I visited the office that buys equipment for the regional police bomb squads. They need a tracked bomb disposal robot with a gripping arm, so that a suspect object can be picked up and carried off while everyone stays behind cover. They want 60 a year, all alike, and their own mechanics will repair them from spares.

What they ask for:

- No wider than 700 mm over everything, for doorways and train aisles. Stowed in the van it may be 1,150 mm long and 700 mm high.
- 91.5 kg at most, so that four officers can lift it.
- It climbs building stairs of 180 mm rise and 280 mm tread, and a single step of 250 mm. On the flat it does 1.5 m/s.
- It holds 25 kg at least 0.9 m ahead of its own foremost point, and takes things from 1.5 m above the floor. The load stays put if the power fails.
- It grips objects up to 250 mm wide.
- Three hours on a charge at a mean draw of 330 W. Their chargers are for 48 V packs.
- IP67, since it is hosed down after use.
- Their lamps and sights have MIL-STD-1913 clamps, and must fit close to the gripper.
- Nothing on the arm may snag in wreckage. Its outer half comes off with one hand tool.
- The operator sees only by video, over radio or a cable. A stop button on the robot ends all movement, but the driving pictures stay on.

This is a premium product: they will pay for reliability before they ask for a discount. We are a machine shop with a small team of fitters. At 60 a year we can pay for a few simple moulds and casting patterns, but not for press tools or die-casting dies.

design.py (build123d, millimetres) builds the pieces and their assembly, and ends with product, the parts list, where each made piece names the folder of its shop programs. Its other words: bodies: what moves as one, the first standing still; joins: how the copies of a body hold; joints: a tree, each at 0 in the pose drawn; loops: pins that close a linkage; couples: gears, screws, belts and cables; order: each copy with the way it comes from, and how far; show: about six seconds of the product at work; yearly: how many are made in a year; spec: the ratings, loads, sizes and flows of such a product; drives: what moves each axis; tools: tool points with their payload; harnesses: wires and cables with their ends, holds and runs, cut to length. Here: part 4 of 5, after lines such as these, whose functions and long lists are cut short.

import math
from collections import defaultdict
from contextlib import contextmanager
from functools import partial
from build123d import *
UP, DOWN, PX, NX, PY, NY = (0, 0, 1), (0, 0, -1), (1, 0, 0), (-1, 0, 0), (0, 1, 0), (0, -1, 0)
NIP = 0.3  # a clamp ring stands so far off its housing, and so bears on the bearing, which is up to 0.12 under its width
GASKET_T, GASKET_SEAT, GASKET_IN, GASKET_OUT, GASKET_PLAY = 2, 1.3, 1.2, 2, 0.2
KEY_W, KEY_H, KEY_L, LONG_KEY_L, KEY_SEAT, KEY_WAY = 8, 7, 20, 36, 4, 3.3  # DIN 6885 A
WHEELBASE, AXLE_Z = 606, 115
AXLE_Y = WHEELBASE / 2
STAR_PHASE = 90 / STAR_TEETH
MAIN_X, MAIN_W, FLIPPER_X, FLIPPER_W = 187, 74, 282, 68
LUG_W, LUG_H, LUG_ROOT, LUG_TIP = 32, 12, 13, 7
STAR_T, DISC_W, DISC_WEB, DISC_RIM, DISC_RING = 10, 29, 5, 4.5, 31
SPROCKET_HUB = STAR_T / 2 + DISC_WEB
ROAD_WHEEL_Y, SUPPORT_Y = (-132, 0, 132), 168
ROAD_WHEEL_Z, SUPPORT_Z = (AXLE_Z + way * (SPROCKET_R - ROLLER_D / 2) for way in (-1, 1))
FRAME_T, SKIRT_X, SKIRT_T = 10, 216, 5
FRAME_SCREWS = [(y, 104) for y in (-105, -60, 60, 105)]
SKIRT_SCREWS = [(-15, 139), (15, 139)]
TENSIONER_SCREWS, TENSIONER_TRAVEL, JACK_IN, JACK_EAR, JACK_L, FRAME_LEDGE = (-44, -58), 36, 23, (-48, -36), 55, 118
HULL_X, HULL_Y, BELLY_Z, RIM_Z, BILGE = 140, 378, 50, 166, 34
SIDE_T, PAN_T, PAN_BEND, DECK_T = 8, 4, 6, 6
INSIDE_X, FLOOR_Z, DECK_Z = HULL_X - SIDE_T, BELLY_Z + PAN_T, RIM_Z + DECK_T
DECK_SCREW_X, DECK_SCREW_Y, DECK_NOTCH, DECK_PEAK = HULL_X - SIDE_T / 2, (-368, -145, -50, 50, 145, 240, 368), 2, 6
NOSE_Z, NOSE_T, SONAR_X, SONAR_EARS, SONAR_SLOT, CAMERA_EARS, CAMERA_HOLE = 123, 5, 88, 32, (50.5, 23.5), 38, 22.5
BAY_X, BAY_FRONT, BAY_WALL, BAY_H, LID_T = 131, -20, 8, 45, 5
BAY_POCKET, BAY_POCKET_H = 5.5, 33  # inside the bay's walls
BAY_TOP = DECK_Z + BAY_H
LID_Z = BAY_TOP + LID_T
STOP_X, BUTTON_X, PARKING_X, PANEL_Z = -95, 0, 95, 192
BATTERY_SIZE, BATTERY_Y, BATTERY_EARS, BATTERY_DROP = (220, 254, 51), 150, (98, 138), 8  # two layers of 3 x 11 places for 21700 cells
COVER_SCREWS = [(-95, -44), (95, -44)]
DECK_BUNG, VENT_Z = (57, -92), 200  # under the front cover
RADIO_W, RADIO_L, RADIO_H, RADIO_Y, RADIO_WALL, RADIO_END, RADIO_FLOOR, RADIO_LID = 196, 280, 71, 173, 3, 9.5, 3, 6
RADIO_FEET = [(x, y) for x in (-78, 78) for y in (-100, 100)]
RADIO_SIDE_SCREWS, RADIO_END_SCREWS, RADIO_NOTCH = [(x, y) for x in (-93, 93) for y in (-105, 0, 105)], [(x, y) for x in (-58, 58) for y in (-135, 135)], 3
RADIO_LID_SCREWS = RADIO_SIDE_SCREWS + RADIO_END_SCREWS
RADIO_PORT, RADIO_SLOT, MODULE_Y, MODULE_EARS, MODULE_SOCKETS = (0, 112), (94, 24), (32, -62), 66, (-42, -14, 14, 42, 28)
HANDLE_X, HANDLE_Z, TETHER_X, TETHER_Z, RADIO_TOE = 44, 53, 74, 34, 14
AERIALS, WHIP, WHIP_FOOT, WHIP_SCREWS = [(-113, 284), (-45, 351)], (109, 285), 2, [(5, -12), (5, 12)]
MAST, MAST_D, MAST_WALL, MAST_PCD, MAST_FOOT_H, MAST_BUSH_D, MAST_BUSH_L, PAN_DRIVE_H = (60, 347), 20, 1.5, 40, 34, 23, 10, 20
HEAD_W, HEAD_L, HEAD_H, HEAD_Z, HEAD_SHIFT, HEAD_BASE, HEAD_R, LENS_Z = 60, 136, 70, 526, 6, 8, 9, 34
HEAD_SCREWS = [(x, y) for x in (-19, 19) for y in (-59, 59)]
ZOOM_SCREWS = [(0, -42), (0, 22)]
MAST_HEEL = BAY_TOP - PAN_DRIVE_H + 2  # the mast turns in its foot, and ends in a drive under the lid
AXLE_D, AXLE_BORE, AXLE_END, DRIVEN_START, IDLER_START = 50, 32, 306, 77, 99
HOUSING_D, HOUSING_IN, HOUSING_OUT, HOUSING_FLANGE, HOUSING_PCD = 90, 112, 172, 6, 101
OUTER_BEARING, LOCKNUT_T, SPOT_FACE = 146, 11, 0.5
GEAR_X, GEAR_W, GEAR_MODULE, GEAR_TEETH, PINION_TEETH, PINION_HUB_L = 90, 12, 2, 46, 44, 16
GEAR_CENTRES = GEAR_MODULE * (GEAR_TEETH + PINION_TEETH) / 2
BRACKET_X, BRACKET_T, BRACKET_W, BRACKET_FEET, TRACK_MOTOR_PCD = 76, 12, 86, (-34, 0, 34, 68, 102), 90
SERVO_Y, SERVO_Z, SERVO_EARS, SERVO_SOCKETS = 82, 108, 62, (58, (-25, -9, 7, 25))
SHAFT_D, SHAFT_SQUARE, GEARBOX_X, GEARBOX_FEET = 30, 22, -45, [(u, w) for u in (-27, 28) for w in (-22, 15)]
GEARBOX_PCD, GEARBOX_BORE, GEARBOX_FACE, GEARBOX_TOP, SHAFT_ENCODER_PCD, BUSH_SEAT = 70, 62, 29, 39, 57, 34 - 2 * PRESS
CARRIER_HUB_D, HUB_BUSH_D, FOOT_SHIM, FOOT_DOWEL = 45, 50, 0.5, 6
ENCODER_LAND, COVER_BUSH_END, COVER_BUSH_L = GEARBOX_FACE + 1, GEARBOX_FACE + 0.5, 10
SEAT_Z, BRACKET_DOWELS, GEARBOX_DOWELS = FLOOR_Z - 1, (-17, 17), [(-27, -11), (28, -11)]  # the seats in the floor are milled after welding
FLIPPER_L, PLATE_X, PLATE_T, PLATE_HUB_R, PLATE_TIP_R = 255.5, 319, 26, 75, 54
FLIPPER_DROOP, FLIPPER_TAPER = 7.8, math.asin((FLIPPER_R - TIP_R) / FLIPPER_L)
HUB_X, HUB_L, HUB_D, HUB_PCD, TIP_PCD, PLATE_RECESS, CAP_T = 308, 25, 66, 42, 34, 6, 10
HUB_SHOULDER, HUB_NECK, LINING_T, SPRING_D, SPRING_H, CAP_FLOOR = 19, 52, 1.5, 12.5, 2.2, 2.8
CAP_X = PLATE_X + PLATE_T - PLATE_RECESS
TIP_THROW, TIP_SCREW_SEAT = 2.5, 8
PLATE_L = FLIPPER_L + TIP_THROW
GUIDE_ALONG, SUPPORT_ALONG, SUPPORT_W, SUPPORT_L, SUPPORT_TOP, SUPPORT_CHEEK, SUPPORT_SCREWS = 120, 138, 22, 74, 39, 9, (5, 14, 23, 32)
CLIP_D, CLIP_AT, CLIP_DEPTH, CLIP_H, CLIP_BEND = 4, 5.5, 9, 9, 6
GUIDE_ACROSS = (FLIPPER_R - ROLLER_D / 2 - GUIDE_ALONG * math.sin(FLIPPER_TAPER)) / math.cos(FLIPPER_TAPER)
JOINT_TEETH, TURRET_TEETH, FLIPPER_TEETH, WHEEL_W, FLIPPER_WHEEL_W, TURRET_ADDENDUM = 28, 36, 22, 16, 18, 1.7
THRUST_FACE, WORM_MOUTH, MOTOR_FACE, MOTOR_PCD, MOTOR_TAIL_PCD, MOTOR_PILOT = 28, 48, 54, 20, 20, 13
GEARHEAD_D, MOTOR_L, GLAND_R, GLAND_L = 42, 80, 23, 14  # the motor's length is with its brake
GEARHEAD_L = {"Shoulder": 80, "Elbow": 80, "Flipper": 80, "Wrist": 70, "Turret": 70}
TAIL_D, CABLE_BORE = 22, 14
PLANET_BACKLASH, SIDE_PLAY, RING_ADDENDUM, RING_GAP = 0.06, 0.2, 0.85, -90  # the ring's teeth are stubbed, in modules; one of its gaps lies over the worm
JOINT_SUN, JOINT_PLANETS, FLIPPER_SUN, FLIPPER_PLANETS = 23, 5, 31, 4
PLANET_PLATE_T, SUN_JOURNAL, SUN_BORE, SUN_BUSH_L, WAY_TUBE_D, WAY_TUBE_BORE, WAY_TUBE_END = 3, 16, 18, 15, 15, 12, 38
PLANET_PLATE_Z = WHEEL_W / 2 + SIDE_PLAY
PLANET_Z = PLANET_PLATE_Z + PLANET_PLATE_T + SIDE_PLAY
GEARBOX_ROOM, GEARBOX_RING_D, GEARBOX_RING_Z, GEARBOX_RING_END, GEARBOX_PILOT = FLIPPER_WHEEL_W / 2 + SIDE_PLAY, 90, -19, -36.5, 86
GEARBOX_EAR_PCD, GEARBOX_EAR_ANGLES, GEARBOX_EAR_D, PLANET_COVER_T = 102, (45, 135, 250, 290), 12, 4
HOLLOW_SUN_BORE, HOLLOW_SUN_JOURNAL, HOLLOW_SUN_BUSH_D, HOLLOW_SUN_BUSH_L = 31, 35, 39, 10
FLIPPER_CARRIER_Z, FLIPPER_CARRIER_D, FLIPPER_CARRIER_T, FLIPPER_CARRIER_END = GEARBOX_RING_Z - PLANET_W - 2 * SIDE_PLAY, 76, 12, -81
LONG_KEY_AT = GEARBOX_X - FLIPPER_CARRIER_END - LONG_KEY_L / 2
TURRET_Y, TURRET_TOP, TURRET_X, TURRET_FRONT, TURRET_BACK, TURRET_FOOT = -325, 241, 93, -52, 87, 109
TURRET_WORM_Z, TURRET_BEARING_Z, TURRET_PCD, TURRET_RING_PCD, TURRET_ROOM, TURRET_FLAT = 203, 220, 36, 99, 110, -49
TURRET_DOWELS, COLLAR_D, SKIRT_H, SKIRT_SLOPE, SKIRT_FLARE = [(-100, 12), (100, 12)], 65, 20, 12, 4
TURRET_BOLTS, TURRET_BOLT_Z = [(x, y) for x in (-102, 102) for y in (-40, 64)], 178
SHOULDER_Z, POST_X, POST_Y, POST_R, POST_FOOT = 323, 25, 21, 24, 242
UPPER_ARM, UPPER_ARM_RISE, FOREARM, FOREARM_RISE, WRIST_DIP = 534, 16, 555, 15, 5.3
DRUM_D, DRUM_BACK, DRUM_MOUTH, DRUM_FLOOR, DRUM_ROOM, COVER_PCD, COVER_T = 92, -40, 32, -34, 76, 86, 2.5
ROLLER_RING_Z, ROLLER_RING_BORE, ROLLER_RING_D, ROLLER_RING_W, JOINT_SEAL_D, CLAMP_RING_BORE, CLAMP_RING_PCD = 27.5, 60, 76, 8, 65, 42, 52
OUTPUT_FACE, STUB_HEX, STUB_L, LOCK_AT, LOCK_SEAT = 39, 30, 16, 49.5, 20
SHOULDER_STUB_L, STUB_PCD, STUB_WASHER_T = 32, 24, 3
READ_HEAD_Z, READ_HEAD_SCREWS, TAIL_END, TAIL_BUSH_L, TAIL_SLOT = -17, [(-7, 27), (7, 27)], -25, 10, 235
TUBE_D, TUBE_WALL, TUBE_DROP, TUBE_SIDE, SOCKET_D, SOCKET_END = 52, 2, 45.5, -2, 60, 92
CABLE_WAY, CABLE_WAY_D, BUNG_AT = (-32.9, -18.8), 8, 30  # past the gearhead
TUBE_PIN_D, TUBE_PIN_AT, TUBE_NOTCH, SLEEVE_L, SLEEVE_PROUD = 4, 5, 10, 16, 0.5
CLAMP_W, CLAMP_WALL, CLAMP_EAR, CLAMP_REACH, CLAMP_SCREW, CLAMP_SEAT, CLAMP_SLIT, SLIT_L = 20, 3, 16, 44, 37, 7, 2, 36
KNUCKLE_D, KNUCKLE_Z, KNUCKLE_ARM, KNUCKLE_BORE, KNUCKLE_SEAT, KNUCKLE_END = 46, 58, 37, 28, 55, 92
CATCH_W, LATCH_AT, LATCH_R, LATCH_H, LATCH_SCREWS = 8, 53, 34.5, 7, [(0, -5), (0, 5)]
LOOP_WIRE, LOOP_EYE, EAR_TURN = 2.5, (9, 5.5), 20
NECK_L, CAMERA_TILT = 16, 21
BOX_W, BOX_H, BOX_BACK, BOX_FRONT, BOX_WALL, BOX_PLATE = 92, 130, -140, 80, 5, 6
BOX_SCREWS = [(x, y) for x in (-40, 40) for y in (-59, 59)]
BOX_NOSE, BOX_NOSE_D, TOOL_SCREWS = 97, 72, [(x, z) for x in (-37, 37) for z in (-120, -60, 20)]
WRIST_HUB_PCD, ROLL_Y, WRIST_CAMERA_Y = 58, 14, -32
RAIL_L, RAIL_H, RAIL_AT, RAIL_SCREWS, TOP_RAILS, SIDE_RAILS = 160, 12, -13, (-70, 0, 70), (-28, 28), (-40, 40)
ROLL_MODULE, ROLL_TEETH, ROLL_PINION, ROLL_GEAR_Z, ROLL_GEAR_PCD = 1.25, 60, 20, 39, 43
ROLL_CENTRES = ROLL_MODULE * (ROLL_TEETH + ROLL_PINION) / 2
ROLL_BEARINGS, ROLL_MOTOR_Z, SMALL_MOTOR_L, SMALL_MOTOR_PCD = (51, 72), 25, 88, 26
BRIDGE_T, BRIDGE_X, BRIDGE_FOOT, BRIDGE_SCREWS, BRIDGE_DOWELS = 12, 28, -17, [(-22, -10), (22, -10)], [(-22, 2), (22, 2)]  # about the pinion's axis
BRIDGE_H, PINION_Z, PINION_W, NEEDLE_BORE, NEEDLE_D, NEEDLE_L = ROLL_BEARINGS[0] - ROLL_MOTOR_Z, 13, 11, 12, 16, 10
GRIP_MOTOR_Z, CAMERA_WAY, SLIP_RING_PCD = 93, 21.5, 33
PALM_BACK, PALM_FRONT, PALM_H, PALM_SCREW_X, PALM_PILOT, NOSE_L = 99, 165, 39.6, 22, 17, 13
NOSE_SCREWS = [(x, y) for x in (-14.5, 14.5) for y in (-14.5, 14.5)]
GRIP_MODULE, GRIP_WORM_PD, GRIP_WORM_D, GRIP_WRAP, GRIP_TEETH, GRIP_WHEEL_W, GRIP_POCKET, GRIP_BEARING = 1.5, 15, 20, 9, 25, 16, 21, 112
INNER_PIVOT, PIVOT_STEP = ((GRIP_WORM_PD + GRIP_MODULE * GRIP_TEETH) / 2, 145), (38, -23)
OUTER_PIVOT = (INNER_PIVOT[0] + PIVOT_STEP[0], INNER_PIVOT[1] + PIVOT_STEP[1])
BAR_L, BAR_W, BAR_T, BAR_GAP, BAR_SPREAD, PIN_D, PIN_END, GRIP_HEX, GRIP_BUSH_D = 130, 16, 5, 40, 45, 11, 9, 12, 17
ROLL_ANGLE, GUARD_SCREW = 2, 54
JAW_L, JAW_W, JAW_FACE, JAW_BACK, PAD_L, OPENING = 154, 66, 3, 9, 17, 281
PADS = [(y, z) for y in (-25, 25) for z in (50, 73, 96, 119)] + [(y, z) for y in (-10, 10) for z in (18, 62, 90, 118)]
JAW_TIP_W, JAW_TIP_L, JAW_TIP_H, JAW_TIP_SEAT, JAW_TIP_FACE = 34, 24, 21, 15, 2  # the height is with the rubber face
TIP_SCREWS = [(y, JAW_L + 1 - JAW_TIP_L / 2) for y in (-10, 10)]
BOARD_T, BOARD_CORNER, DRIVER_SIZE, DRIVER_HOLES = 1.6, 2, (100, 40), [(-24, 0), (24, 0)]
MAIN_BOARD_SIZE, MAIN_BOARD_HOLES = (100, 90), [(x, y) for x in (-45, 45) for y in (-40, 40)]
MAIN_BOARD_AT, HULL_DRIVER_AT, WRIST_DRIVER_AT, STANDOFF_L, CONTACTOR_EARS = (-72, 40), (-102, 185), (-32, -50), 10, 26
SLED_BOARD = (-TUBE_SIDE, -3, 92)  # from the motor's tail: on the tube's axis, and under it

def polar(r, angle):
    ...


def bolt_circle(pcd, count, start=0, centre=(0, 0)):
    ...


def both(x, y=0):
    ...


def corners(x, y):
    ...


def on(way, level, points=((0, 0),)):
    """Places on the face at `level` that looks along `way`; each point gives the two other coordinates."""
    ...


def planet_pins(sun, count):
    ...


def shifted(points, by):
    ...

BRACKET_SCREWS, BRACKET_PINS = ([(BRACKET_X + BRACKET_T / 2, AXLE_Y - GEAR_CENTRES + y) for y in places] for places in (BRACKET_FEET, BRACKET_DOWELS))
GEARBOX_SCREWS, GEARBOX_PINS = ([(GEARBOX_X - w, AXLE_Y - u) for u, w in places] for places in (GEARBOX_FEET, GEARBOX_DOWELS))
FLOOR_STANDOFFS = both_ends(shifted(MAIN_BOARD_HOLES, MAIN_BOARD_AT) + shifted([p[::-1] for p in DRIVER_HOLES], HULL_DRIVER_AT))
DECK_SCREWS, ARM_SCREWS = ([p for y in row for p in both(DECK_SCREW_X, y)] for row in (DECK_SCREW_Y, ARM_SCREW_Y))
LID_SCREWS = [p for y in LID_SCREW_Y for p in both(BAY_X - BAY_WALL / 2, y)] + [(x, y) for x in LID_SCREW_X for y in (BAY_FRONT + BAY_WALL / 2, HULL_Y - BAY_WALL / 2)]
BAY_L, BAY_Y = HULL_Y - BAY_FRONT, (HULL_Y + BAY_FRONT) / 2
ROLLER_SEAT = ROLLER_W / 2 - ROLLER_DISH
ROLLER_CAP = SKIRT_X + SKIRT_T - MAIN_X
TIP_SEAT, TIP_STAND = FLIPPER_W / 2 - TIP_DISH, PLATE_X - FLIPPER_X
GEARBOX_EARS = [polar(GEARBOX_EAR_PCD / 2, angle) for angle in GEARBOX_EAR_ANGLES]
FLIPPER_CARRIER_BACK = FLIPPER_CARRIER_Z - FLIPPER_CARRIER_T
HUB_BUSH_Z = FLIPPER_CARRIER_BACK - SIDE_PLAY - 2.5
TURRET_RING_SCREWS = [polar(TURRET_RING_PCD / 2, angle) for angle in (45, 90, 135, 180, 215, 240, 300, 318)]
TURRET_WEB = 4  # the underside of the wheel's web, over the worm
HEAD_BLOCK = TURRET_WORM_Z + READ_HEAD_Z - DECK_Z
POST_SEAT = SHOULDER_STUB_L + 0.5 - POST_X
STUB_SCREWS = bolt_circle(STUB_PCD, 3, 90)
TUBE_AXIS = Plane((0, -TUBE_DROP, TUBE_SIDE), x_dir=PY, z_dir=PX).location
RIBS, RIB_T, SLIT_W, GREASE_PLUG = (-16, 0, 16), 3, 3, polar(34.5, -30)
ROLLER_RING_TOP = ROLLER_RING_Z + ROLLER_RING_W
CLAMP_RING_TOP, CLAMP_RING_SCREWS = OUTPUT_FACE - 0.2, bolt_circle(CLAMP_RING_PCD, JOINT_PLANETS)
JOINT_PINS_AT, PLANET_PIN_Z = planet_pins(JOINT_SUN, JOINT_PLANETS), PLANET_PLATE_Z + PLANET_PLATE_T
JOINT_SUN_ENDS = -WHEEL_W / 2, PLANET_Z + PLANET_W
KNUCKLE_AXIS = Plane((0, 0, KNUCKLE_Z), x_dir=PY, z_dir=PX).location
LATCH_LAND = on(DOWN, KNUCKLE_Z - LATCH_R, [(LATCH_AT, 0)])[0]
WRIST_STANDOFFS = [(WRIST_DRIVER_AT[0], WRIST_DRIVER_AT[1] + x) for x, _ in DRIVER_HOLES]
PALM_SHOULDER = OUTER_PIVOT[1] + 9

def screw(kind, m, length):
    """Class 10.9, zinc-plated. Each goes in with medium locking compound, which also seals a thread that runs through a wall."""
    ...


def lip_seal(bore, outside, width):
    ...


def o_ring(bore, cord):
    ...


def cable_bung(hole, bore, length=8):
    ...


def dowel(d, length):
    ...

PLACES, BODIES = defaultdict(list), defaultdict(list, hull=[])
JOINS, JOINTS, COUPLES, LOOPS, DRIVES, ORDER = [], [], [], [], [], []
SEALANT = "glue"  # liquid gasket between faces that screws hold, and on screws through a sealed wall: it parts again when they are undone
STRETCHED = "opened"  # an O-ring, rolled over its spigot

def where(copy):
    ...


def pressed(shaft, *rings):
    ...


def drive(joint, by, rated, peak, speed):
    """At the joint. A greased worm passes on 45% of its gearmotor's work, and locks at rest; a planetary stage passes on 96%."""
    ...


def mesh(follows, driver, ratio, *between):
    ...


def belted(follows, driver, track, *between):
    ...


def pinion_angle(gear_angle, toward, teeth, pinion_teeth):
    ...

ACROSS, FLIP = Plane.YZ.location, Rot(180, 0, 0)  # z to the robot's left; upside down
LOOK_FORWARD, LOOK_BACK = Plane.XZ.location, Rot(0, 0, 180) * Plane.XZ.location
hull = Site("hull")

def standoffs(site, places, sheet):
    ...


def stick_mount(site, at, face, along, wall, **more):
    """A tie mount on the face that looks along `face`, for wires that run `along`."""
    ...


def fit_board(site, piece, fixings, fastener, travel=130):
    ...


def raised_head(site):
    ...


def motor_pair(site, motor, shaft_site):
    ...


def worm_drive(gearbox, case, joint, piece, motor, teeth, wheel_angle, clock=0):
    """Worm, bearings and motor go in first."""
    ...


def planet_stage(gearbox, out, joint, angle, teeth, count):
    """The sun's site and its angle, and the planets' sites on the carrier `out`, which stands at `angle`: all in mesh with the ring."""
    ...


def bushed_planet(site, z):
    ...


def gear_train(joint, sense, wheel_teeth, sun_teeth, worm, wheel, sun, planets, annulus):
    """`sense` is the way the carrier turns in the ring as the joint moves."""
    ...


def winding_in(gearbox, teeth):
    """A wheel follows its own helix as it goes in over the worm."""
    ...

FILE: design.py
def axle_unit(corner, axle, piece):
    with corner.aside(axle.body, UP, 80):
        housing = corner.put("Axle housing")
        outer = corner.bearing("Bearing 6010", OUTER_BEARING, UP, axle.body, housing)
        corner.put(o_ring(86, 2), HULL_X - SIDE_T / 2, in_place=STRETCHED)
        corner.put(lip_seal(58, 80, 8), HOUSING_OUT - 8, join=("press", housing))
        tube = axle.put(piece, 0, UP, 110)
        axle.put("Bearing spacer", 0, DOWN, 80)
        pressed(tube, outer, corner.bearing("Bearing 6010", HOUSING_IN, DOWN, axle.body, housing))
        axle.put("Shaft bush", AXLE_END - 38, join=("press", tube))
        axle.put(lip_seal(30, 40, 7), AXLE_END - 7, join=("press", tube))
        if piece == "Driven axle":
            axle.put("Key", Pos(AXLE_D / 2, 0, (GEAR_X + HOUSING_IN) / 2), PX)
        else:
            axle.put("Shaft bush", IDLER_START, DOWN, join=("press", tube))
            axle.put("Locknut", Pos(0, 0, HOUSING_IN) * FLIP, DOWN)
    corner.fix(screw("Cap", 5, 12), on(UP, HULL_X + HOUSING_FLANGE, bolt_circle(HOUSING_PCD, 6)), 45)


def open_sprocket(axle, middle, disc, star):
    """Without its outer disc, so that the track slides on from the side, with its lugs in the star's gaps."""
    axle.put("Key", Pos(AXLE_D / 2, 0, middle), PX)
    axle.put(disc, Pos(0, 0, middle - STAR_T / 2) * FLIP, UP, 200)
    return axle.put(star, middle - STAR_T / 2, UP, 200)


def lay_track(site, kind, way):
    """The rubber is moulded round its cords."""
    with site.aside(f"{kind} track {len(PLACES[f'{kind} track']) + 1}".lower(), way, 200):
        site.put(f"{kind} cords")
        return site.put(f"{kind} track", in_place="poured")


def roller(site, name, inward, out):
    """It comes into the track's loop from the side `out`, and then over the lugs from `inward`; z points away from the frame."""
    wheel = site.hinge(name, name)
    with site.aside(name, inward, LUG_H + 3, lift=[100 * v for v in out]):
        spool_ = wheel.put("Roller")
        rings = [wheel.bearing("Bearing 6002", z, side, site.body, spool_, 30) for z, side in ((-ROLLER_SEAT, DOWN), (ROLLER_SEAT - 9, UP))]
        pressed(site.put("Roller sleeve", 0, DOWN, 80), *rings)
    return spool_


def fasten_roller(site):
    """One long screw holds its sleeve."""
    site.put("Roller cap")
    site.fix(screw("Button", 8, 80), on(UP, ROLLER_CAP))


# Hull: TIG welded
pan = hull.put("Belly pan")
ENDS = {"rear": hull, "front": hull * Rot(0, 0, 180)}
SIDES = {("rear", 1): "left", ("rear", -1): "right", ("front", 1): "right", ("front", -1): "left"}
for end in ENDS.values():
    (end * ACROSS).put("Hull side", INSIDE_X, join=("weld", pan))
standoffs(hull, on(DOWN, BELLY_Z, FLOOR_STANDOFFS), pan)
for end in ENDS.values():  # the hull's sides cool the track drives
    wall = end * Pos(INSIDE_X, SERVO_Y, SERVO_Z) * ACROSS * Rot(0, 180, 0)
    wall.put("Track drive", 0, PY, 130)
    wall.fix(screw("Cap", 4, 10), on(UP, 3, both(SERVO_EARS)))

# Nose and tail
nose = hull * Pos(0, -HULL_Y, NOSE_Z) * LOOK_FORWARD
for x, _ in both(SONAR_X):
    nose.put("Sonar", Pos(x, 0, -PAN_T), DOWN, 20, (SEALANT, pan), lift=(0, 80, 0))
    nose.fix(screw("Countersunk", 3, 10), on(UP, 0, shifted(both(SONAR_EARS), (x, 0))))
nose.put("Nose panel")
for face, over, fastener in ((nose, NOSE_T, screw("Button", 3, 16)), (hull * Pos(0, HULL_Y, NOSE_Z) * LOOK_BACK, 0, screw("Countersunk", 3, 10))):
    face.put("Hull camera", -PAN_T, DOWN, 20, (SEALANT, pan), lift=(0, 80, 0))
    face.fix(fastener, on(UP, over, both(CAMERA_EARS)))

# Each end of the hull drives one track and one pair of flippers
OUT_OF_HULL = (0, 130, 0)
CORNERS, AXLES, SHAFTS = {}, {}, {}
for name, end in ENDS.items():
    line = end * Pos(0, AXLE_Y, AXLE_Z) * ACROSS
    for side, turn in ((1, Location()), (-1, FLIP)):
        hand = SIDES[name, side]
        CORNERS[name, side] = line * turn
        joint = f"{hand} track" if side > 0 else f"{hand} idler"
        AXLES[name, side] = (line * turn).hinge(joint, f"{hand} {name} axle", UP if hand == "left" else DOWN) * Rot(0, 0, side * STAR_PHASE)
    track, axle = f"{SIDES[name, 1]} track", AXLES[name, 1]
    axle_unit(line, axle, "Driven axle")
    gear = axle.put("Axle gear", GEAR_X, DOWN, 40, lift=OUT_OF_HULL)
    axle.put("Locknut", Pos(0, 0, GEAR_X) * FLIP, DOWN, 20, lift=OUT_OF_HULL)
    mount = line * Pos(-GEAR_CENTRES, 0, BRACKET_X)
    rotor = mount.hinge(f"{track} pinion", f"{track} pinion", UP if name == "rear" else DOWN) * Rot(0, 0, pinion_angle(STAR_PHASE, 180, GEAR_TEETH, PINION_TEETH))
    with mount.aside(f"{track} motor", (-0.98, 0.2, 0), 57, lift=OUT_OF_HULL):
        pair = motor_pair(mount, "Track motor", rotor)
        mount.put("Track motor bracket", join=(SEALANT, pan))
        mount.fix(screw("Countersunk", 6, 20), on(UP, BRACKET_T, bolt_circle(TRACK_MOTOR_PCD, 4, 45)))
        pinion = rotor.put("Track pinion", GEAR_X - BRACKET_X)
        rotor.put("End washer M8", GEAR_X - BRACKET_X + PINION_HUB_L)
        rotor.fix(screw("Button", 8, 20), on(UP, GEAR_X - BRACKET_X + PINION_HUB_L + 3))
    end.fix(dowel(4, 10), on(DOWN, BELLY_Z + 10, BRACKET_PINS), 12, ("press", pan))
    end.fix(screw("Button", 5, 16), on(DOWN, BELLY_Z, BRACKET_SCREWS), join=(SEALANT, pan))
    mesh(f"{track} pinion", track, -GEAR_TEETH / PINION_TEETH, pinion, gear)
    drive(track, pair, 32, 80, 1230)  # 1.95 m/s at the cords; 30 N m a side climbs 35 degrees

    flippers = f"{name} flippers"
    shaft = SHAFTS[name] = line.hinge(flippers, flippers, range=[-90, 150]) * Rot(0, 0, -FLIPPER_DROOP)
    gearbox = line * Pos(0, 0, GEARBOX_X) * Rot(0, 180, 0)
    shim = gearbox.put("Gearbox shim", Plane.XZ.offset(AXLE_Z - SEAT_Z - FOOT_SHIM).location, PY, 130, (SEALANT, pan))
    out = gearbox.of(flippers) * Rot(0, 0, 180 + FLIPPER_DROOP)
    centre, turn, orbit = planet_stage(gearbox, out, flippers, 180 + FLIPPER_DROOP, FLIPPER_SUN, FLIPPER_PLANETS)
    with gearbox.aside(f"{name} gearbox", PY, 130):
        case = gearbox.put("Flipper gearbox", join=(SEALANT, shim))
        worm, pair = worm_drive(gearbox, case, flippers, "Flipper worm", "Flipper motor", FLIPPER_TEETH, turn)
        wheel = centre.put("Flipper wheel", **winding_in(gearbox, FLIPPER_TEETH))
        sun = centre.put("Flipper sun", 0, UP, 80)
        with gearbox.aside(f"{name} gearbox cover"):
            cover = gearbox.put("Gearbox cover")
            gearbox.put("Hollow sun bush", GEARBOX_ROOM, DOWN, join=("press", cover))
            gearbox.put("Cover bush", COVER_BUSH_END - COVER_BUSH_L, join=("press", cover))
        gearbox.fix(screw("Cap", 4, 12), on(UP, GEARBOX_FACE, bolt_circle(GEARBOX_PCD, 3, 90)))
        annulus = gearbox.put("Flipper ring", 0, DOWN)
        planets = [bushed_planet(site, FLIPPER_CARRIER_Z + SIDE_PLAY) for site in orbit]
        with gearbox.aside(f"{name} planet carrier", DOWN):
            carrier = out.put("Flipper carrier")
            out.put("Hollow sun bush", FLIPPER_CARRIER_Z - HOLLOW_SUN_BUSH_L, join=("press", carrier))
            out.fix("Planet pin", on(UP, FLIPPER_CARRIER_BACK + 1, planet_pins(FLIPPER_SUN, FLIPPER_PLANETS)), 20, ("press", carrier))
        with gearbox.aside(f"{name} planet cover", DOWN):
            gearbox.put("Flanged bush", Pos(0, 0, HUB_BUSH_Z) * FLIP, join=("press", gearbox.put("Planet cover")))
        gearbox.fix(screw("Cap", 5, 20), on(DOWN, GEARBOX_RING_END - PLANET_COVER_T, GEARBOX_EARS))
    end.fix(dowel(FOOT_DOWEL, 8), on(DOWN, BELLY_Z + 8, GEARBOX_PINS), 12, ("press", pan))
    end.fix(screw("Button", 5, 10), on(DOWN, BELLY_Z, GEARBOX_SCREWS), join=(SEALANT, pan))
    bar = shaft.put("Cross shaft", 0, DOWN, 660)
    for side in (-1, 1):  # bedded in retaining compound
        shaft.put("Long key", Pos(side * SHAFT_D / 2, 0, LONG_KEY_AT) * Rot(0, 0, 90 - 90 * side), UP, LONG_KEY_L + 1, ("glue", bar), lift=(8 * side, 0, 0), then=[(0, 90, 0)])
    magnet = gearbox.of(flippers).copy("Shaft encoder rotor", Pos(0, 0, ENCODER_LAND + 0.5))
    gearbox.step([gearbox.copy("Shaft encoder", Pos(0, 0, ENCODER_LAND)), magnet], UP, 300)
    JOINS.append([magnet, bar, "glue"])  # retaining compound
    gearbox.fix(screw("Cap", 3, 8), on(UP, ENCODER_LAND + 3, bolt_circle(SHAFT_ENCODER_PCD, 2)))
    gear_train(flippers, -1, FLIPPER_TEETH, FLIPPER_SUN, worm, wheel, sun, planets, annulus)
    drive(flippers, pair, 240, 380, 20)  # 8.5 N m x 22 x 3.1; 81 N m at the worm wheel
    axle_unit(CORNERS[name, -1], AXLES[name, -1], "Idler axle")

# Electrics of the hull
FLOOR_MOUNT = stick_mount(hull, (-12, 75, FLOOR_Z), UP, PY, pan, lift=(0, 0, 120))
END_MOUNTS = {name: stick_mount(end, (-30, HULL_Y - PAN_T, 155), NY, PX, pan, lift=(0, 0, 30)) for name, end in ENDS.items()}
WALL_MOUNTS = {name: stick_mount(ENDS[name], (-INSIDE_X, 185, 154), PX, PY, wall, lift=(0, 0, 30)) for name, wall in (("rear", "Hull side-2"), ("front", "Hull side-1"))}
SHOULDER_MOUNT = stick_mount(hull, (-2, 165, 144), NX, PY, "Track motor-1", lift=(0, 0, 30))
FEED_MOUNT = stick_mount(hull, (INSIDE_X, -120, 154), NX, PY, "Hull side-1", lift=(0, 0, 30))
CASE_MOUNTS = {name: stick_mount(end, (GEARBOX_X, AXLE_Y, AXLE_Z + GEARBOX_TOP), UP, PY, f"Flipper gearbox-{k}") for k, (name, end) in enumerate(ENDS.items(), 1)}
contactor = hull * Rot(0, 0, 90)
contactor.put("Contactor", FLOOR_Z, UP, 130, (SEALANT, pan))
contactor.fix(screw("Button", 5, 16), on(DOWN, BELLY_Z, both(CONTACTOR_EARS)), join=(SEALANT, pan))
contactor.fix("Nut M5", on(UP, FLOOR_Z + 3, both(CONTACTOR_EARS)), 130)
for end, card in zip(ENDS.values(), ("Power board", "Control board")):
    fit_board(end * Pos(*MAIN_BOARD_AT, BELLY_Z + STANDOFF_L), card, MAIN_BOARD_HOLES, screw("Button", 3, 6))
    fit_board(end * Pos(*HULL_DRIVER_AT, BELLY_Z + STANDOFF_L) * Rot(0, 0, 90), "Driver board", DRIVER_HOLES, screw("Button", 3, 6))

# Main tracks
STARS = {corner: open_sprocket(axle, MAIN_X, "Sprocket disc", "Drive star") for corner, axle in AXLES.items()}
for name, other, side in (("rear", "front", 1), ("front", "rear", -1)):
    hand, flank = SIDES[name, 1], ENDS[name] * ACROSS
    flank.put("Bogie frame", HULL_X, UP, 200)
    flank.fix(screw("Button", 6, 16), on(UP, HULL_X + FRAME_T, FRAME_SCREWS))
    for y, z in both(SUPPORT_Y, SUPPORT_Z):
        flank.put("Tensioner", Pos(y, z, HULL_X) if y > 0 else Pos(y, z, HULL_X + FRAME_T) * Rot(0, 180, 0), UP, 200)
        flank.fix(screw("Button", 6, 16), on(UP, HULL_X + FRAME_T, [(y, z + down) for down in TENSIONER_SCREWS]))
    flank.fix(screw("Cap", 5, JACK_L), on(PY, FRAME_LEDGE + JACK_L, both(SUPPORT_Y - JACK_IN, HULL_X + FRAME_T / 2)))
    band = lay_track(hull * Pos(side * MAIN_X, AXLE_Y, AXLE_Z) * ACROSS * Rot(0, 0, 180), "Main", (0, 0, side))
    for corner in ((name, 1), (other, -1)):
        AXLES[corner].put("Sprocket disc", MAIN_X + STAR_T / 2, UP, 200)
    rollers = {}
    for k, (y, z) in enumerate([(y, ROAD_WHEEL_Z) for y in ROAD_WHEEL_Y] + both(SUPPORT_Y, SUPPORT_Z), 1):
        stand = flank * Pos(y, z, MAIN_X)
        rollers[f"{hand} roller {k}"] = roller(stand, f"{hand} roller {k}", PY if z < AXLE_Z else NY, UP)
        fasten_roller(stand)
    for follower, wheel in {f"{hand} idler": STARS[other, -1], **rollers}.items():
        belted(follower, f"{hand} track", band, wheel, STARS[name, 1])
    flank.fix("Side plate pillar", on(UP, HULL_X + FRAME_T, SKIRT_SCREWS), 100)
    flank.put("Side plate", SKIRT_X)
    flank.fix(screw("Button", 8, 80), on(UP, SKIRT_X + SKIRT_T, SKIRT_SCREWS))

# Flippers
for (name, side), axle in AXLES.items():
    hand, arm = SIDES[name, side], SHAFTS[name] * (Location() if side > 0 else FLIP)
    axle.put("Sprocket spacer", MAIN_X + SPROCKET_HUB, UP, 150)
    star = open_sprocket(axle, FLIPPER_X, "Flipper disc", "Flipper star")
    band = lay_track(SHAFTS[name] * Pos(0, 0, side * FLIPPER_X), "Flipper", (0, 0, side))
    axle.put("Flipper disc", FLIPPER_X + STAR_T / 2, UP, 200)
    axle.put("Locknut", FLIPPER_X + SPROCKET_HUB)
    arm.put("Thrust washer", HUB_X - 1.5)
    arm.put("Flipper hub", HUB_X)
    arm.put("End washer M8", HUB_X + HUB_L)
    arm.fix(screw("Button", 8, 20), on(UP, HUB_X + HUB_L + 3))
    arm.put("Clutch lining", HUB_X + HUB_SHOULDER)
    tip = arm * Pos(FLIPPER_L, 0, FLIPPER_X) * FLIP
    with tip.aside(f"{hand} {name} tip", NX, 40, lift=(0, 0, -100)):  # it lies in the track's loop until the plate comes
        stub = tip.put("Tip axle")
        tip.put(dowel(6, 12), Pos(TIP_THROW, 0, -TIP_STAND - 6), DOWN, 20, ("press", stub))
        wheel = tip.hinge(f"{hand} {name} tip wheel", f"{hand} {name} tip wheel")
        with wheel.aside(wheel.body, UP, 70):
            rim = wheel.put("Tip wheel")
            pressed(stub, *(wheel.bearing("Bearing 6002", z, way, arm.body, rim, 40) for z, way in ((-TIP_SEAT, DOWN), (TIP_SEAT - 9, UP))))
        tip.put("End washer M6", TIP_SEAT)
        tip.fix(screw("Button", 6, 12), on(UP, TIP_SEAT + 1.6))
    stand = tip * Pos(GUIDE_ALONG - FLIPPER_L, side * GUIDE_ACROSS)
    guide = roller(stand, f"{hand} {name} guide", (0, -side, 0), DOWN)
    arm.put("Flipper plate", PLATE_X, UP, 110)
    arm.fix(screw("Cap", 4, 16), on(UP, PLATE_X + TIP_SCREW_SEAT, bolt_circle(TIP_PCD, 6, 30, (PLATE_L, 0))), 40)
    fasten_roller(stand)
    inboard = tip * Pos(SUPPORT_ALONG - FLIPPER_L, 0)
    with inboard.aside(f"{hand} {name} bracket", PX, 12, lift=(0, 0, 80)):
        upright = inboard * (FLIP if side > 0 else Location())
        bracket = upright.put("Track support")
        upright.put("Track clip", Pos(CLIP_AT, SUPPORT_TOP) * Rot(0, 90, 0), PY, 20, ("glue", bracket))  # retaining compound
    inboard.fix(screw("Cap", 4, 80), on(UP, SUPPORT_L / 2, [(0, -side * y) for y in SUPPORT_SCREWS]))
    arm.put("Clutch lining", CAP_X - LINING_T)
    arm.put("Flipper cap", CAP_X)
    arm.fix("Disc springs", on(UP, CAP_X + CAP_FLOOR, bolt_circle(HUB_PCD, 6, 30)), 15)
    arm.fix(screw("Button", 6, 20), on(UP, CAP_X + CAP_FLOOR + SPRING_H, bolt_circle(HUB_PCD, 6, 30)))  # low heads, for the robot's width
    for follower, runner in ((wheel.body, rim), (f"{hand} {name} guide", guide)):
        belted(follower, f"{hand} track" if side > 0 else f"{hand} idler", band, runner, star)


# Arm
def tube_clamp(site, z):
    site.put("Tube clamp", z)
    return lambda: site.fix(screw("Cap", 6, 20), on(PY, CLAMP_SEAT, [(CLAMP_SCREW, z + CLAMP_W / 2)]), 30)


def tube_pin(site, seat, socket):
    site.fix(dowel(TUBE_PIN_D, 6), on(NX, TUBE_WALL - TUBE_D / 2, [(0, seat + TUBE_PIN_AT)]), 12, ("press", socket))


def arm_joint(site, joint, output, angle, sense, piece="Joint shaft"):
    """One geared joint, on the bench. `output` is the body on its shaft, which stands at `angle`; `sense` is the way the shaft turns as the joint moves."""
    out = site.of(output) * Rot(0, 0, angle)
    housing = site.put("Joint housing")
    tube_pin(site * TUBE_AXIS, WORM_MOUTH, housing)
    (site * on(PX, BUNG_AT, [CABLE_WAY])[0]).put(cable_bung(CABLE_WAY_D, 5), -4, UP, 80, join=("press", housing))
    site.put("Tail bush", TAIL_END, join=("press", housing))
    site.fix(screw("Set", 5, 6), on(DOWN, DRUM_BACK, [GREASE_PLUG]), join=(SEALANT, housing))
    site.put("Read head", READ_HEAD_Z)
    site.fix(screw("Cap", 3, 6), on(UP, READ_HEAD_Z + 2, READ_HEAD_SCREWS), 60)
    centre, turn, orbit = planet_stage(site, out, joint, angle, JOINT_SUN, JOINT_PLANETS)
    worm, pair = worm_drive(site, housing, joint, "Worm", f"{joint.split()[0].title()} motor", JOINT_TEETH, turn, -90)
    with site.aside(f"{joint} wheel", **winding_in(site, JOINT_TEETH)):
        tube = out.put("Cable tube")
        out.put("Encoder ring", -14, DOWN, join=("glue", tube))
        with site.aside(centre.body):
            sun = centre.put("Joint sun")
            for z, way in ((JOINT_SUN_ENDS[0], DOWN), (JOINT_SUN_ENDS[1] - SUN_BUSH_L, UP)):
                centre.put("Sun bush", z, way, 20, ("press", sun))
        wheel = centre.put("Joint wheel")
    annulus = site.put("Joint ring")
    with site.aside(f"{joint} output"):
        shaft = out.put(piece, join=("glue", tube))  # retaining compound
        pressed(shaft, site.bearing("Joint bearing", ROLLER_RING_Z, UP, output, None))
        out.put("Bearing clamp", join=(SEALANT, shaft))
        out.fix(screw("Countersunk", 3, 10), on(UP, CLAMP_RING_TOP, CLAMP_RING_SCREWS))
        planets = [bushed_planet(planet, PLANET_Z) for planet in orbit]
        out.put("Planet plate", PLANET_PLATE_Z, DOWN)
        out.fix(screw("Countersunk", 4, 8), on(DOWN, PLANET_PLATE_Z, JOINT_PINS_AT))
    with site.aside(f"{joint} cover"):
        site.put("Joint cover", join=(SEALANT, housing))
        site.put("Quad ring", ROLLER_RING_TOP + 0.1, DOWN)
    site.fix(screw("Button", 3, 10), on(UP, DRUM_MOUTH + NIP + COVER_T, bolt_circle(COVER_PCD, 6)), 35)
    gear_train(joint, sense, JOINT_TEETH, JOINT_SUN, worm, wheel, sun, planets, annulus)
    return housing, pair


# Stowed, and without the plug on its tail, it is 990 x 700 x 620: flippers 150, shoulder 12, elbow -22, wrist pitch 24.5, jaws open.
# As on all such robots, full payload at full reach is for ahead and astern. From the joints' encoders and a tilt sensor on the control board,
# the controller knows how the robot stands, and refuses every move that would tip it with 25 kg in its jaws.
# It can't see a flipper slip in its clutch: the pair must be level again before the arm takes a load.
base = hull * Pos(0, TURRET_Y)
turret = base.hinge("turret", "turret", range=[-170, 170])
post = turret * Pos(0, 0, SHOULDER_Z) * ACROSS
shoulder = post.hinge("shoulder", "upper arm", range=[-6, 174]) * Pos(0, 0, -POST_X - OUTPUT_FACE) * Rot(0, 0, UPPER_ARM_RISE)
elbow = shoulder * Pos(UPPER_ARM, 0, 2 * TUBE_SIDE) * Rot(0, 180, 0)
ELBOW_ANGLE = UPPER_ARM_RISE + FOREARM_RISE
knuckle = elbow.hinge("elbow", "forearm", range=[-22, 178]) * Rot(0, 0, ELBOW_ANGLE)  # the controller keeps the forearm off the aerials
wrist = knuckle * Pos(FOREARM, TUBE_DROP, KNUCKLE_Z + TUBE_SIDE) * Rot(0, 180, 0)
WRIST_ANGLE = FOREARM_RISE + WRIST_DIP
hub = wrist.hinge("wrist pitch", "wrist", range=[-155, 115]) * Rot(0, 0, WRIST_ANGLE) * Pos(0, 0, OUTPUT_FACE)
box = hub * Plane((0, 0, BOX_W / 2), x_dir=UP, z_dir=NX).location
roll_axis = box * Pos(0, ROLL_Y)
hand = roll_axis.hinge("wrist roll", "palm") * Rot(0, 0, ROLL_ANGLE)

# Deck, with the battery bay welded on, and the turret and upper arm built on it
with hull.aside("deck", UP, 120):
    deck = hull.put("Deck", DECK_Z)
    bay = hull * Pos(0, 0, DECK_Z + BAY_H / 2)
    walls = [bay.put("Bay side", Pos(*at) * Rot(0, 0, math.copysign(90, at[0])), join=("weld", deck)) for at in both(BAY_X - BAY_WALL / 2, BAY_Y)]
    bay.put("Bay front", Pos(0, BAY_FRONT + BAY_WALL / 2), join=("weld", deck, *walls))
    bay.put("Bay rear", Pos(0, HULL_Y - BAY_WALL / 2), join=("weld", deck, *walls))
    BAY_MOUNTS = [stick_mount(hull, (side * (BAY_X - BAY_WALL + BAY_POCKET), y, 196), (-side, 0, 0), PY, wall, lift=(0, 0, 40)) for side, wall in zip((-1, 1), walls) for y in (45, 150, 255)]
    DECK_MOUNTS = [stick_mount(hull, (*at, DECK_Z - DECK_T), DOWN, PY, deck) for at in ((-28, -280), (45, -195), (45, -70), (-10, -280), (74, -195), (74, -70))]
    for piece, x, d in (("Stop button", STOP_X, 22), ("Power button", BUTTON_X, 19), ("Plug holder", PARKING_X, 16)):
        hull.fix(piece, on(PY, HULL_Y, [(x, PANEL_Z)]), 40)
        hull.put(f"Panel nut M{d}", on(NY, HULL_Y - BAY_WALL, [(x, PANEL_Z)])[0], NY, 40, lift=(0, 0, 50))
    hull.fix("Vent", on(NY, BAY_FRONT, [(0, VENT_Z)]), 20)
    hull.put(cable_bung(20, 3.5), Pos(*DECK_BUNG, RIM_Z - 1), join=("press", deck))
    base.put("Grommet", DECK_Z, UP, 20, ("snap", deck))
    hull.put("Deck gasket", RIM_Z + GASKET_SEAT - GASKET_T, DOWN, join=("glue", deck))
    base.put("Turret gasket", DECK_Z - GASKET_SEAT, join=("glue", deck))
    raised_head(base * Pos(0, 0, DECK_Z))
    base.fix(dowel(6, 12), on(UP, RIM_Z, TURRET_DOWELS), 20, ("press", deck))
    with base.aside("turret drive", UP, 80):
        case, gearbox = base.put("Turret housing"), base * Pos(0, 0, TURRET_WORM_Z) * Rot(0, 0, 90)
        inner = base.bearing("Turret bearing", TURRET_BEARING_Z, DOWN, "turret", None, 70)
        base.put("Turret ring", TURRET_BEARING_Z - 4, DOWN)
        base.fix(screw("Button", 5, 12), on(DOWN, TURRET_BEARING_Z - 4, TURRET_RING_SCREWS), 60)
        worm, pair = worm_drive(gearbox, case, "turret", "Turret worm", "Turret motor", TURRET_TEETH, -90)
        JOINS.append([f"Motor adapter-{len(PLACES['Motor adapter'])}", case, SEALANT])  # this adapter's thread lies in the wet, under the front cover
        base.put(lip_seal(COLLAR_D, COLLAR_D + 10, 5), TURRET_TOP - 5, join=("press", case))
        pressed(turret.put("Turret spindle"), inner)
        with post.aside("post", PY):
            (post * on(NY, -BUNG_AT)[0]).put(cable_bung(CABLE_BORE, 5.8), -4, join=("press", post.put("Post", join=(SEALANT, "Turret spindle-1", "Camera neck-1"))))
        wheel = turret.put("Turret wheel", TURRET_WORM_Z, DOWN, **winding_in(gearbox, TURRET_TEETH))
        turret.fix(screw("Cap", 8, 50), on(DOWN, TURRET_WORM_Z + TURRET_WEB, bolt_circle(TURRET_PCD, 4, 45)), 90)
        turret.put("Encoder ring", TURRET_WORM_Z - 14, DOWN, join=("glue", "Turret spindle-1"))
    mesh("turret worm", "turret", -TURRET_TEETH, worm, wheel)
    drive("turret", pair, 120, 240, 20)
    base.fix(screw("Cap", 8, 25), on(UP, TURRET_BOLT_Z, TURRET_BOLTS), 90)
    base.fix("Nut M8", on(DOWN, DECK_Z - DECK_T, TURRET_BOLTS), 20, (SEALANT, deck))
    hull.put("Front cover", DECK_Z, UP, 80)
    hull.fix(screw("Cap", 4, 10), on(UP, DECK_Z + 4, COVER_SCREWS), 60)
    with shoulder.aside("upper arm", DOWN, SHOULDER_STUB_L + 10):
        first, pair = arm_joint(shoulder, "shoulder", "turret", -UPPER_ARM_RISE, -1, "Shoulder shaft")
        tighten = tube_clamp(shoulder * TUBE_AXIS, SOCKET_END - CLAMP_W - 3)
        drive("shoulder", pair, 520, 640, 10)  # 12.5 N m x 28 x 3.48, and 156 N m at the worm wheel; 25 kg at full reach takes 470
        upper = (shoulder * TUBE_AXIS).put("Arm tube", WORM_MOUTH, UP, 300, join=("clamp", first))
        tighten()
        with elbow.aside("elbow joint", NX, 200):  # the bus is plugged by hand outside the tube, and its coil draws back in ahead of the motor
            second, pair = arm_joint(elbow, "elbow", "forearm", ELBOW_ANGLE + 180, 1)
            with knuckle.aside("knuckle", UP, 30):
                bend = knuckle.put("Knuckle", join=("glue", "Joint shaft-1"))  # retaining compound on the hexagon
                fore = knuckle * KNUCKLE_AXIS
                tube_pin(fore, KNUCKLE_SEAT, bend)
                fore.put(cable_bung(KNUCKLE_BORE, 5.5), 38, UP, 90, join=("press", bend))
                release = tube_clamp(fore * Rot(0, 0, 180 + EAR_TURN), KNUCKLE_END - CLAMP_W - 3)
            knuckle.fix(screw("Cap", 5, 12), on(NX, -LOCK_SEAT, [(0, LOCK_AT)]), 60)
            tighten = tube_clamp(elbow * TUBE_AXIS * Rot(0, 0, 180), SOCKET_END - CLAMP_W - 3)
        drive("elbow", pair, 330, 530, 15)  # 99 N m at the worm wheel
        tighten()
    post.put("Stub washer", POST_SEAT)
    post.fix(screw("Button", 5, 12), on(UP, POST_SEAT + STUB_WASHER_T, STUB_SCREWS), 30)
    neck = post * Pos(0, 0, POST_X) * Rot(0, 0, CAMERA_TILT)
    with neck.aside("shoulder camera"):
        neck.put("Camera neck")
        neck.put("Shoulder camera", NECK_L, join=(SEALANT, "Camera neck-1"))
        neck.fix(screw("Cap", 3, 10), on(DOWN, NECK_L - 4, bolt_circle(22, 2, 90)), 40)
    post.fix(screw("Set", 5, 5), on(PX, POST_R, [(0, POST_X - 6)]), join=(SEALANT, "Post-1"))
DECK_ON = hull.fix(screw("Cap", 4, 12), on(UP, DECK_Z - DECK_NOTCH, DECK_SCREWS), 70)[0]
hull.fix(screw("Button", 4, 16), on(UP, DECK_Z, ARM_SCREWS), 70)  # with the corner screws, three at each turret bolt

# Battery, radio box and mast
hull.put("Battery", Pos(0, BATTERY_Y, DECK_Z), UP, 80)
hull.fix(screw("Cap", 5, 10), on(UP, DECK_Z + 3, shifted(corners(*BATTERY_EARS), (0, BATTERY_Y))), 60)
mast, radio = hull * Pos(*MAST, LID_Z), hull * Pos(0, RADIO_Y, LID_Z)
swivel = mast.hinge("mast pan", "mast", range=[-110, 170])  # one way, the head's back stops short of the whip
head = swivel * Pos(0, HEAD_SHIFT, HEAD_Z - LID_Z)
with hull.aside("bay lid", UP, PAN_DRIVE_H + 3, lift=(0, 450, 0)):  # ten screws and two plugs free it, with all that stands on it
    lid = hull.put("Bay lid", LID_Z)
    hull.put("Bay gasket", BAY_TOP + GASKET_SEAT - GASKET_T, DOWN, join=("glue", lid))
    foot = mast.put("Mast foot", join=(SEALANT, lid))
    mast.put(o_ring(19.5, 1.8), MAST_FOOT_H - MAST_BUSH_L - 1.25)
    mast.put("Mast bush", MAST_FOOT_H - MAST_BUSH_L, join=("press", foot))
    pair = [mast.copy("Pan drive", Pos(0, 0, -LID_T)), swivel.copy("Pan drive hub", Pos(0, 0, -LID_T))]
    mast.step(pair, DOWN)
    mast.fix(screw("Cap", 4, 16), on(UP, 5, bolt_circle(MAST_PCD, 3, -90)))
    drive("mast pan", pair, 1, 2, 45)
    with radio.aside("radio box"):
        case = radio.put("Radio box")
        radio.put("Radio gasket", GASKET_SEAT - GASKET_T, DOWN, join=("glue", case))
        for look, piece in ((LOOK_FORWARD, "Tether socket"), (LOOK_BACK, "Charge socket")):
            wall = radio * look * Pos(0, HANDLE_Z, RADIO_L / 2)
            wall.put("Handle", join=(SEALANT, case))
            wall.fix(screw("Button", 4, 10), on(DOWN, -RADIO_WALL, both(HANDLE_X - 4)), join=(SEALANT, case))
            wall = radio * look * Pos(TETHER_X, TETHER_Z, RADIO_L / 2)
            wall.put(piece)
            wall.put("Panel nut M16", -RADIO_END - 4, DOWN, 20, lift=(0, 60, 0))
    radio.fix(screw("Button", 4, 8), on(UP, RADIO_FLOOR, RADIO_FEET), 80)
    for piece, y in zip(("Radio", "Video encoder"), MODULE_Y):
        radio.put(piece, Pos(0, y, RADIO_FLOOR), UP, 80)
        radio.fix(screw("Button", 3, 5), on(UP, RADIO_FLOOR + 2, both(MODULE_EARS, y)), 80)
    MAST_MOUNTS = [stick_mount(radio, (x, MODULE_Y[0] + 10, RADIO_FLOOR + 24), UP, PY, "Radio-1") for x in (-2, 22)]
    hull.fix("Aerial", on(UP, LID_Z, AERIALS), 20)
    hull.put("Aerial foot", Pos(*WHIP, LID_Z), join=(SEALANT, lid))
    hull.fix(screw("Button", 3, 6), on(UP, LID_Z + WHIP_FOOT, shifted(WHIP_SCREWS, WHIP)), join=(SEALANT, lid))
    hull.fix("Whip aerial", on(UP, LID_Z + WHIP_FOOT, [WHIP]), 20)
    pole = swivel.put("Mast", MAST_HEEL - LID_Z, UP, 70, ("glue", pair[1]))  # retaining compound
    with head.aside("zoom camera"):
        plate = head.put("Camera base", join=("glue", pole))
        head.put("Zoom camera")
        head.fix(screw("Cap", 3, 12), on(DOWN, -HEAD_BASE, ZOOM_SCREWS), join=(SEALANT, plate))
    with head.aside("camera housing", UP, 80):
        (head * LOOK_FORWARD).put("Camera window", Pos(0, LENS_Z, HEAD_L / 2 - 3), join=("glue", head.put("Camera housing", join=(SEALANT, plate))))
    head.fix(screw("Cap", 3, 16), on(DOWN, -HEAD_BASE, HEAD_SCREWS))
    with radio.aside("radio lid"):
        radio.put("Radio gasket", RADIO_H + GASKET_SEAT - GASKET_T, DOWN, join=("glue", radio.put("Radio lid", RADIO_H)))
    radio.fix(screw("Cap", 3, 10), on(UP, RADIO_H + RADIO_LID - RADIO_NOTCH, RADIO_LID_SCREWS), 20, lift=(0, -200, 0))
for side in (-1, 1):
    hull.fix(screw("Button", 4, 12), on(UP, LID_Z, [at for at in LID_SCREWS if side * at[0] > 0]), 30, lift=(side * 150, 0, 0))
for look, socket in ((LOOK_FORWARD, "Tether socket-1"), (LOOK_BACK, "Charge socket-1")):
    (radio * look * Pos(TETHER_X, TETHER_Z, RADIO_L / 2)).put("Blanking plug", join=("press", socket))  # a bayonet
where("Plug holder-1").put("Blanking plug", join=("press", "Plug holder-1"))

# Forearm
with fore.aside("forearm"):  # it comes off by one clamp screw, a latch and one plug
    third, pair = arm_joint(wrist, "wrist pitch", "wrist", WRIST_ANGLE, 1)
    tail = where(pair[0]) * Pos(0, 0, GEARHEAD_L["Wrist"] + MOTOR_L)
    tail.put("Board sled")
    tail.fix(screw("Cap", 3, 8), on(UP, 3, bolt_circle(MOTOR_TAIL_PCD, 2)))
    fit_board(tail * Plane(SLED_BOARD, x_dir=UP, z_dir=PY).location, "Driver board", DRIVER_HOLES, "Tapping screw", 40)
    tighten = tube_clamp(wrist * TUBE_AXIS * Rot(0, 0, 180), SOCKET_END - CLAMP_W - 3)
    lower = fore.put("Forearm tube", KNUCKLE_SEAT, DOWN, 300, join=("clamp", third, bend))
    tighten()
    fore.put("Tube seal", KNUCKLE_SEAT - SLEEVE_PROUD, DOWN, join=("press", lower))
    collar = fore * Pos(0, 0, KNUCKLE_END)
    collar.put("Catch ring", 0, DOWN)
    for way in (PX, NX):
        collar.fix(screw("Cap", 4, 6), on(way, way[0] * (TUBE_D / 2 + 6), [(0, CATCH_W / 2)]))
drive("wrist pitch", pair, 130, 260, 20)
release()
land = knuckle * LATCH_LAND
land.step([land.copy("Latch"), land.copy("Latch loop")])
land.fix(screw("Countersunk", 3, 12), on(UP, LATCH_H, LATCH_SCREWS))
JOINS.extend([[upper, second, "clamp"], ["Shoulder shaft-1", "Post-1", "glue"]])  # retaining compound on the hexagon
JOINS.extend([f"Tube clamp-{k}", socket, "clamp"] for k, socket in enumerate((first, bend, second, third), 1))
JOINS.extend([tube, socket, SEALANT] for tube, socket in ((upper, first), (upper, second), (lower, third)))

# Wrist box
with hub.aside("wrist box", UP, 30):
    shell = box.put("Wrist box")
    WRIST_MOUNT = stick_mount(box, (BOX_WALL - BOX_W / 2, -28, -70), PX, UP, shell, lift=(0, 0, -90))
    standoffs(box, on(PX, BOX_W / 2, WRIST_STANDOFFS), shell)
    card = box * Plane((BOX_W / 2 - STANDOFF_L, *WRIST_DRIVER_AT), x_dir=UP, z_dir=NX).location
    card.put("Driver board", 0, UP, 4, lift=(-150, 0, 0))
    card.fix(screw("Button", 3, 6), on(UP, BOARD_T, DRIVER_HOLES), 20, lift=(-150, 0, 0))
    hub.put("Wrist hub", 0, UP, 10, (SEALANT, shell, "Joint shaft-2"), lift=(-130, 0, 0))
    box.fix(screw("Countersunk", 5, 16), on(NX, -BOX_W / 2, bolt_circle(WRIST_HUB_PCD, 6)))
    for face in [Plane((x, BOX_H / 2, RAIL_AT), UP, PY) for x in TOP_RAILS] + [Plane((BOX_W / 2, y, RAIL_AT), UP, PX) for y in SIDE_RAILS]:
        (box * face.location).put("Rail")
        (box * face.location).fix(screw("Cap", 4, 10), on(UP, 5, [(x, 0) for x in RAIL_SCREWS]), 20, (SEALANT, shell))
    box.fix(screw("Cap", 3, 6), on(NY, -BOX_H / 2, TOOL_SCREWS))  # in the threads for a tool's bracket
    for z, way in ((BOX_FRONT - GASKET_SEAT, UP), (BOX_BACK + GASKET_SEAT - GASKET_T, DOWN)):
        box.put("Wrist gasket", z, way, join=("glue", shell))
hub.fix(screw("Cap", 5, 25), on(PX, 33, [(0, LOCK_AT - OUTPUT_FACE)]), 140)

# Roll spindle, with the grip motor inside and the roll motor beside it: the mesh is closed on the bench
grip_worm = (hand * Pos(0, 0, INNER_PIVOT[1])).hinge("grip worm", "grip worm") * Rot(0, 0, -(BAR_SPREAD + 90) * GRIP_TEETH)
with box.aside("roll spindle", UP, 230):
    plate = box.put("Wrist front")
    first = roll_axis.bearing("Bearing 6810", ROLL_BEARINGS[1], UP, "palm", plate)
    roll_axis.put(lip_seal(55, 65, 5), BOX_FRONT + BOX_PLATE - 5, join=("press", plate))
    pressed(hand.put("Roll spindle"), first, roll_axis.bearing("Bearing 6810", ROLL_BEARINGS[0], DOWN, "palm", plate))
    gear = hand.put("Roll gear", ROLL_GEAR_Z, DOWN)
    hand.fix(screw("Cap", 4, 20), on(DOWN, ROLL_GEAR_Z, bolt_circle(ROLL_GEAR_PCD, 4, 45)))
    mount = roll_axis * Pos(0, -ROLL_CENTRES, ROLL_MOTOR_Z)
    rotor = mount.hinge("roll pinion", "roll pinion") * Rot(0, 0, pinion_angle(ROLL_ANGLE, -90, ROLL_TEETH, ROLL_PINION))
    mount.put("Needle bearing", BRIDGE_H, DOWN, join=("press", plate))
    mount.fix(dowel(4, 10), on(DOWN, BRIDGE_H + 5, BRIDGE_DOWELS), 20, ("press", plate))
    pinion = rotor.put("Roll pinion", 0, DOWN)
    with box.aside("roll motor", DOWN):
        mount.put("Needle bearing", BRIDGE_T - NEEDLE_L, join=("press", mount.put("Roll bracket")))
        drive("wrist roll", motor_pair(mount * FLIP, "Hand motor", rotor * FLIP), 31, 43, 60)
        mount.fix(screw("Countersunk", 3, 16), on(UP, BRIDGE_T, bolt_circle(SMALL_MOTOR_PCD, 4, 45)), 35)
    mount.fix(screw("Cap", 4, 35), on(DOWN, 0, BRIDGE_SCREWS))
    grip_motor = [hand.copy("Hand motor", Pos(0, 0, GRIP_MOTOR_Z) * Rot(0, 180, 0)), grip_worm.copy("Hand motor shaft", Pos(0, 0, GRIP_MOTOR_Z - INNER_PIVOT[1]) * FLIP)]
    hand.step(grip_motor, DOWN, 90)
    hand.fix(screw("Countersunk", 3, 12), on(UP, PALM_BACK, bolt_circle(SMALL_MOTOR_PCD, 4, 45)))
    tail = where(grip_motor[0]) * Pos(0, 0, SMALL_MOTOR_L)
    arm = tail.put("Slip ring arm")
    tail.fix(screw("Cap", 3, 8), on(UP, 3, bolt_circle(MOTOR_TAIL_PCD, 2)))
    hand.put("Encoder ring", BOX_BACK + HEAD_BLOCK + 3, DOWN, join=("glue", arm))
box.fix(screw("Cap", 4, 12), on(UP, BOX_FRONT + BOX_PLATE / 2, BOX_SCREWS))
mesh("roll pinion", "wrist roll", -ROLL_TEETH / ROLL_PINION, pinion, gear)
with box.aside("wrist back", DOWN):
    box.put("Wrist back", BOX_BACK)
    box.step([roll_axis.copy("Slip ring", Pos(0, 0, BOX_BACK)), hand.copy("Slip ring rotor", Pos(0, 0, BOX_BACK))])
    roll_axis.fix(screw("Cap", 3, 8), on(UP, BOX_BACK + 2.5, bolt_circle(SLIP_RING_PCD, 3, 90)))
    raised_head(roll_axis * Pos(0, 0, BOX_BACK))
    box.fix("Wrist camera", on(DOWN, BOX_BACK - BOX_PLATE, [(0, WRIST_CAMERA_Y)]), 60)
box.fix(screw("Button", 4, 16), on(DOWN, BOX_BACK - BOX_PLATE, BOX_SCREWS))

# Gripper: one worm turns both inner bars
hand.put(cable_bung(4.5, 2), Pos(0, CAMERA_WAY, PALM_BACK - 12), join=("press", "Roll spindle-1"))
palm = hand.put("Palm", join=(SEALANT, "Roll spindle-1"))
hand.put(lip_seal(12, 19, 5), GRIP_BEARING - 6, UP, 70, join=("press", palm))
hand.fix(screw("Cap", 6, 20), on(UP, PALM_BACK + 9, both(PALM_SCREW_X)), 80)
with hand.aside("grip worm", UP, 70):  # each bearing is pressed on by its inner ring, with the worm's other end on the anvil
    worm = grip_worm.put("Grip worm")
    rings = [hand.bearing(kind, z, way, "grip worm", None, 30) for kind, z, way in (("Bearing 7001", GRIP_BEARING, DOWN), ("Bearing 7200", PALM_FRONT, UP))]


def bars(link, piece, pins):
    """Two bars, and the screws that keep them on their pins."""
    for way, z in ((UP, BAR_GAP / 2), (DOWN, -BAR_GAP / 2 - BAR_T)):
        face = way[2] * (BAR_GAP / 2 + BAR_T)
        link.put(piece, z, way)
        link.fix("Washer M6", on(way, face, pins), 40)
        link.fix(screw("Button", 6, 12), on(way, face + way[2] * 1.6, pins), 20)


GRIP_RANGE = [math.degrees(math.asin((half + JAW_TIP_H - JAW_FACE - INNER_PIVOT[0]) / BAR_L)) - BAR_SPREAD for half in (0, OPENING / 2 - JAW_TIP_H + PAD_L)]
grip_wheels = []
for name, joint, side in (("left", "grip", hand), ("right", "right grip", hand * Rot(0, 0, 180))):
    inner, outer = (side * Plane((x, 0, z), x_dir=UP, z_dir=PY).location * Rot(0, 0, BAR_SPREAD) for x, z in (INNER_PIVOT, OUTER_PIVOT))
    inner = inner.hinge(joint, f"{name} inner bars", **({"range": GRIP_RANGE} if joint == "grip" else {}))
    outer = outer.hinge(f"{name} outer bars", f"{name} outer bars")
    (inner * Pos(BAR_L, 0)).hinge(f"{name} jaw", f"{name} jaw")
    LOOPS.append({"between": [outer.body, f"{name} jaw"], "at": outer.point(BAR_L), "axis": outer.way(UP)})
    grip_wheels.append(inner.put("Grip wheel", Rot(0, 0, 0 if name == "left" else 180), (*polar(1, 90 - BAR_SPREAD), 0), 4, lift=(60, 0, 0)))
    inner.put("Grip bush", GRIP_WHEEL_W / 2)
    inner.put("Grip bush", -BAR_GAP / 2, DOWN)
    inner.put("Grip shaft", Rot(0, 0, 30), DOWN)
    outer.put("Pivot pin")
    forward, outward = polar(BAR_L, BAR_SPREAD)
    jaw = side.of(f"{name} jaw") * Pos(INNER_PIVOT[0] + outward, 0, INNER_PIVOT[1] + forward)
    with jaw.aside(f"{name} jaw"):
        jaw.put("Jaw")
        jaw.fix("Jaw pad", on(NX, JAW_FACE, PADS), 20)
        nib = jaw.put("Jaw tip", on(NX, JAW_FACE, [(0, TIP_SCREWS[0][1])])[0], NX)
        jaw.fix(screw("Cap", 3, 20), on(NX, JAW_FACE - JAW_TIP_SEAT, TIP_SCREWS), 25)
        jaw.put("Jaw tip face", on(NX, JAW_FACE - JAW_TIP_H + JAW_TIP_FACE, [(0, TIP_SCREWS[0][1])])[0], NX, join=("glue", nib))
        inner.put("Pivot pin", Pos(BAR_L, 0))
        outer.put("Pivot pin", Pos(BAR_L, 0))
    bars(inner, "Inner bar", [(BAR_L, 0)])
    for way in (UP, DOWN):
        inner.fix("End washer M6", on(way, way[2] * (BAR_GAP / 2 + BAR_T)), 40)
        inner.fix(screw("Button", 6, 10), on(way, way[2] * (BAR_GAP / 2 + BAR_T + 1.6)))
    bars(outer, "Outer bar", [(0, 0), (BAR_L, 0)])
hand.put("Palm nose", PALM_FRONT)
hand.fix(screw("Countersunk", 4, 20), on(UP, PALM_FRONT + NOSE_L, NOSE_SCREWS))
for side in (hand, hand * Rot(0, 0, 180)):
    side.put("Wheel guard", 0, PX, 30, (SEALANT, palm), lift=(0, 0, 30))
    side.fix(screw("Button", 3, 8), on(UP, PALM_SHOULDER + 3, [(GUARD_SCREW, 0)]))
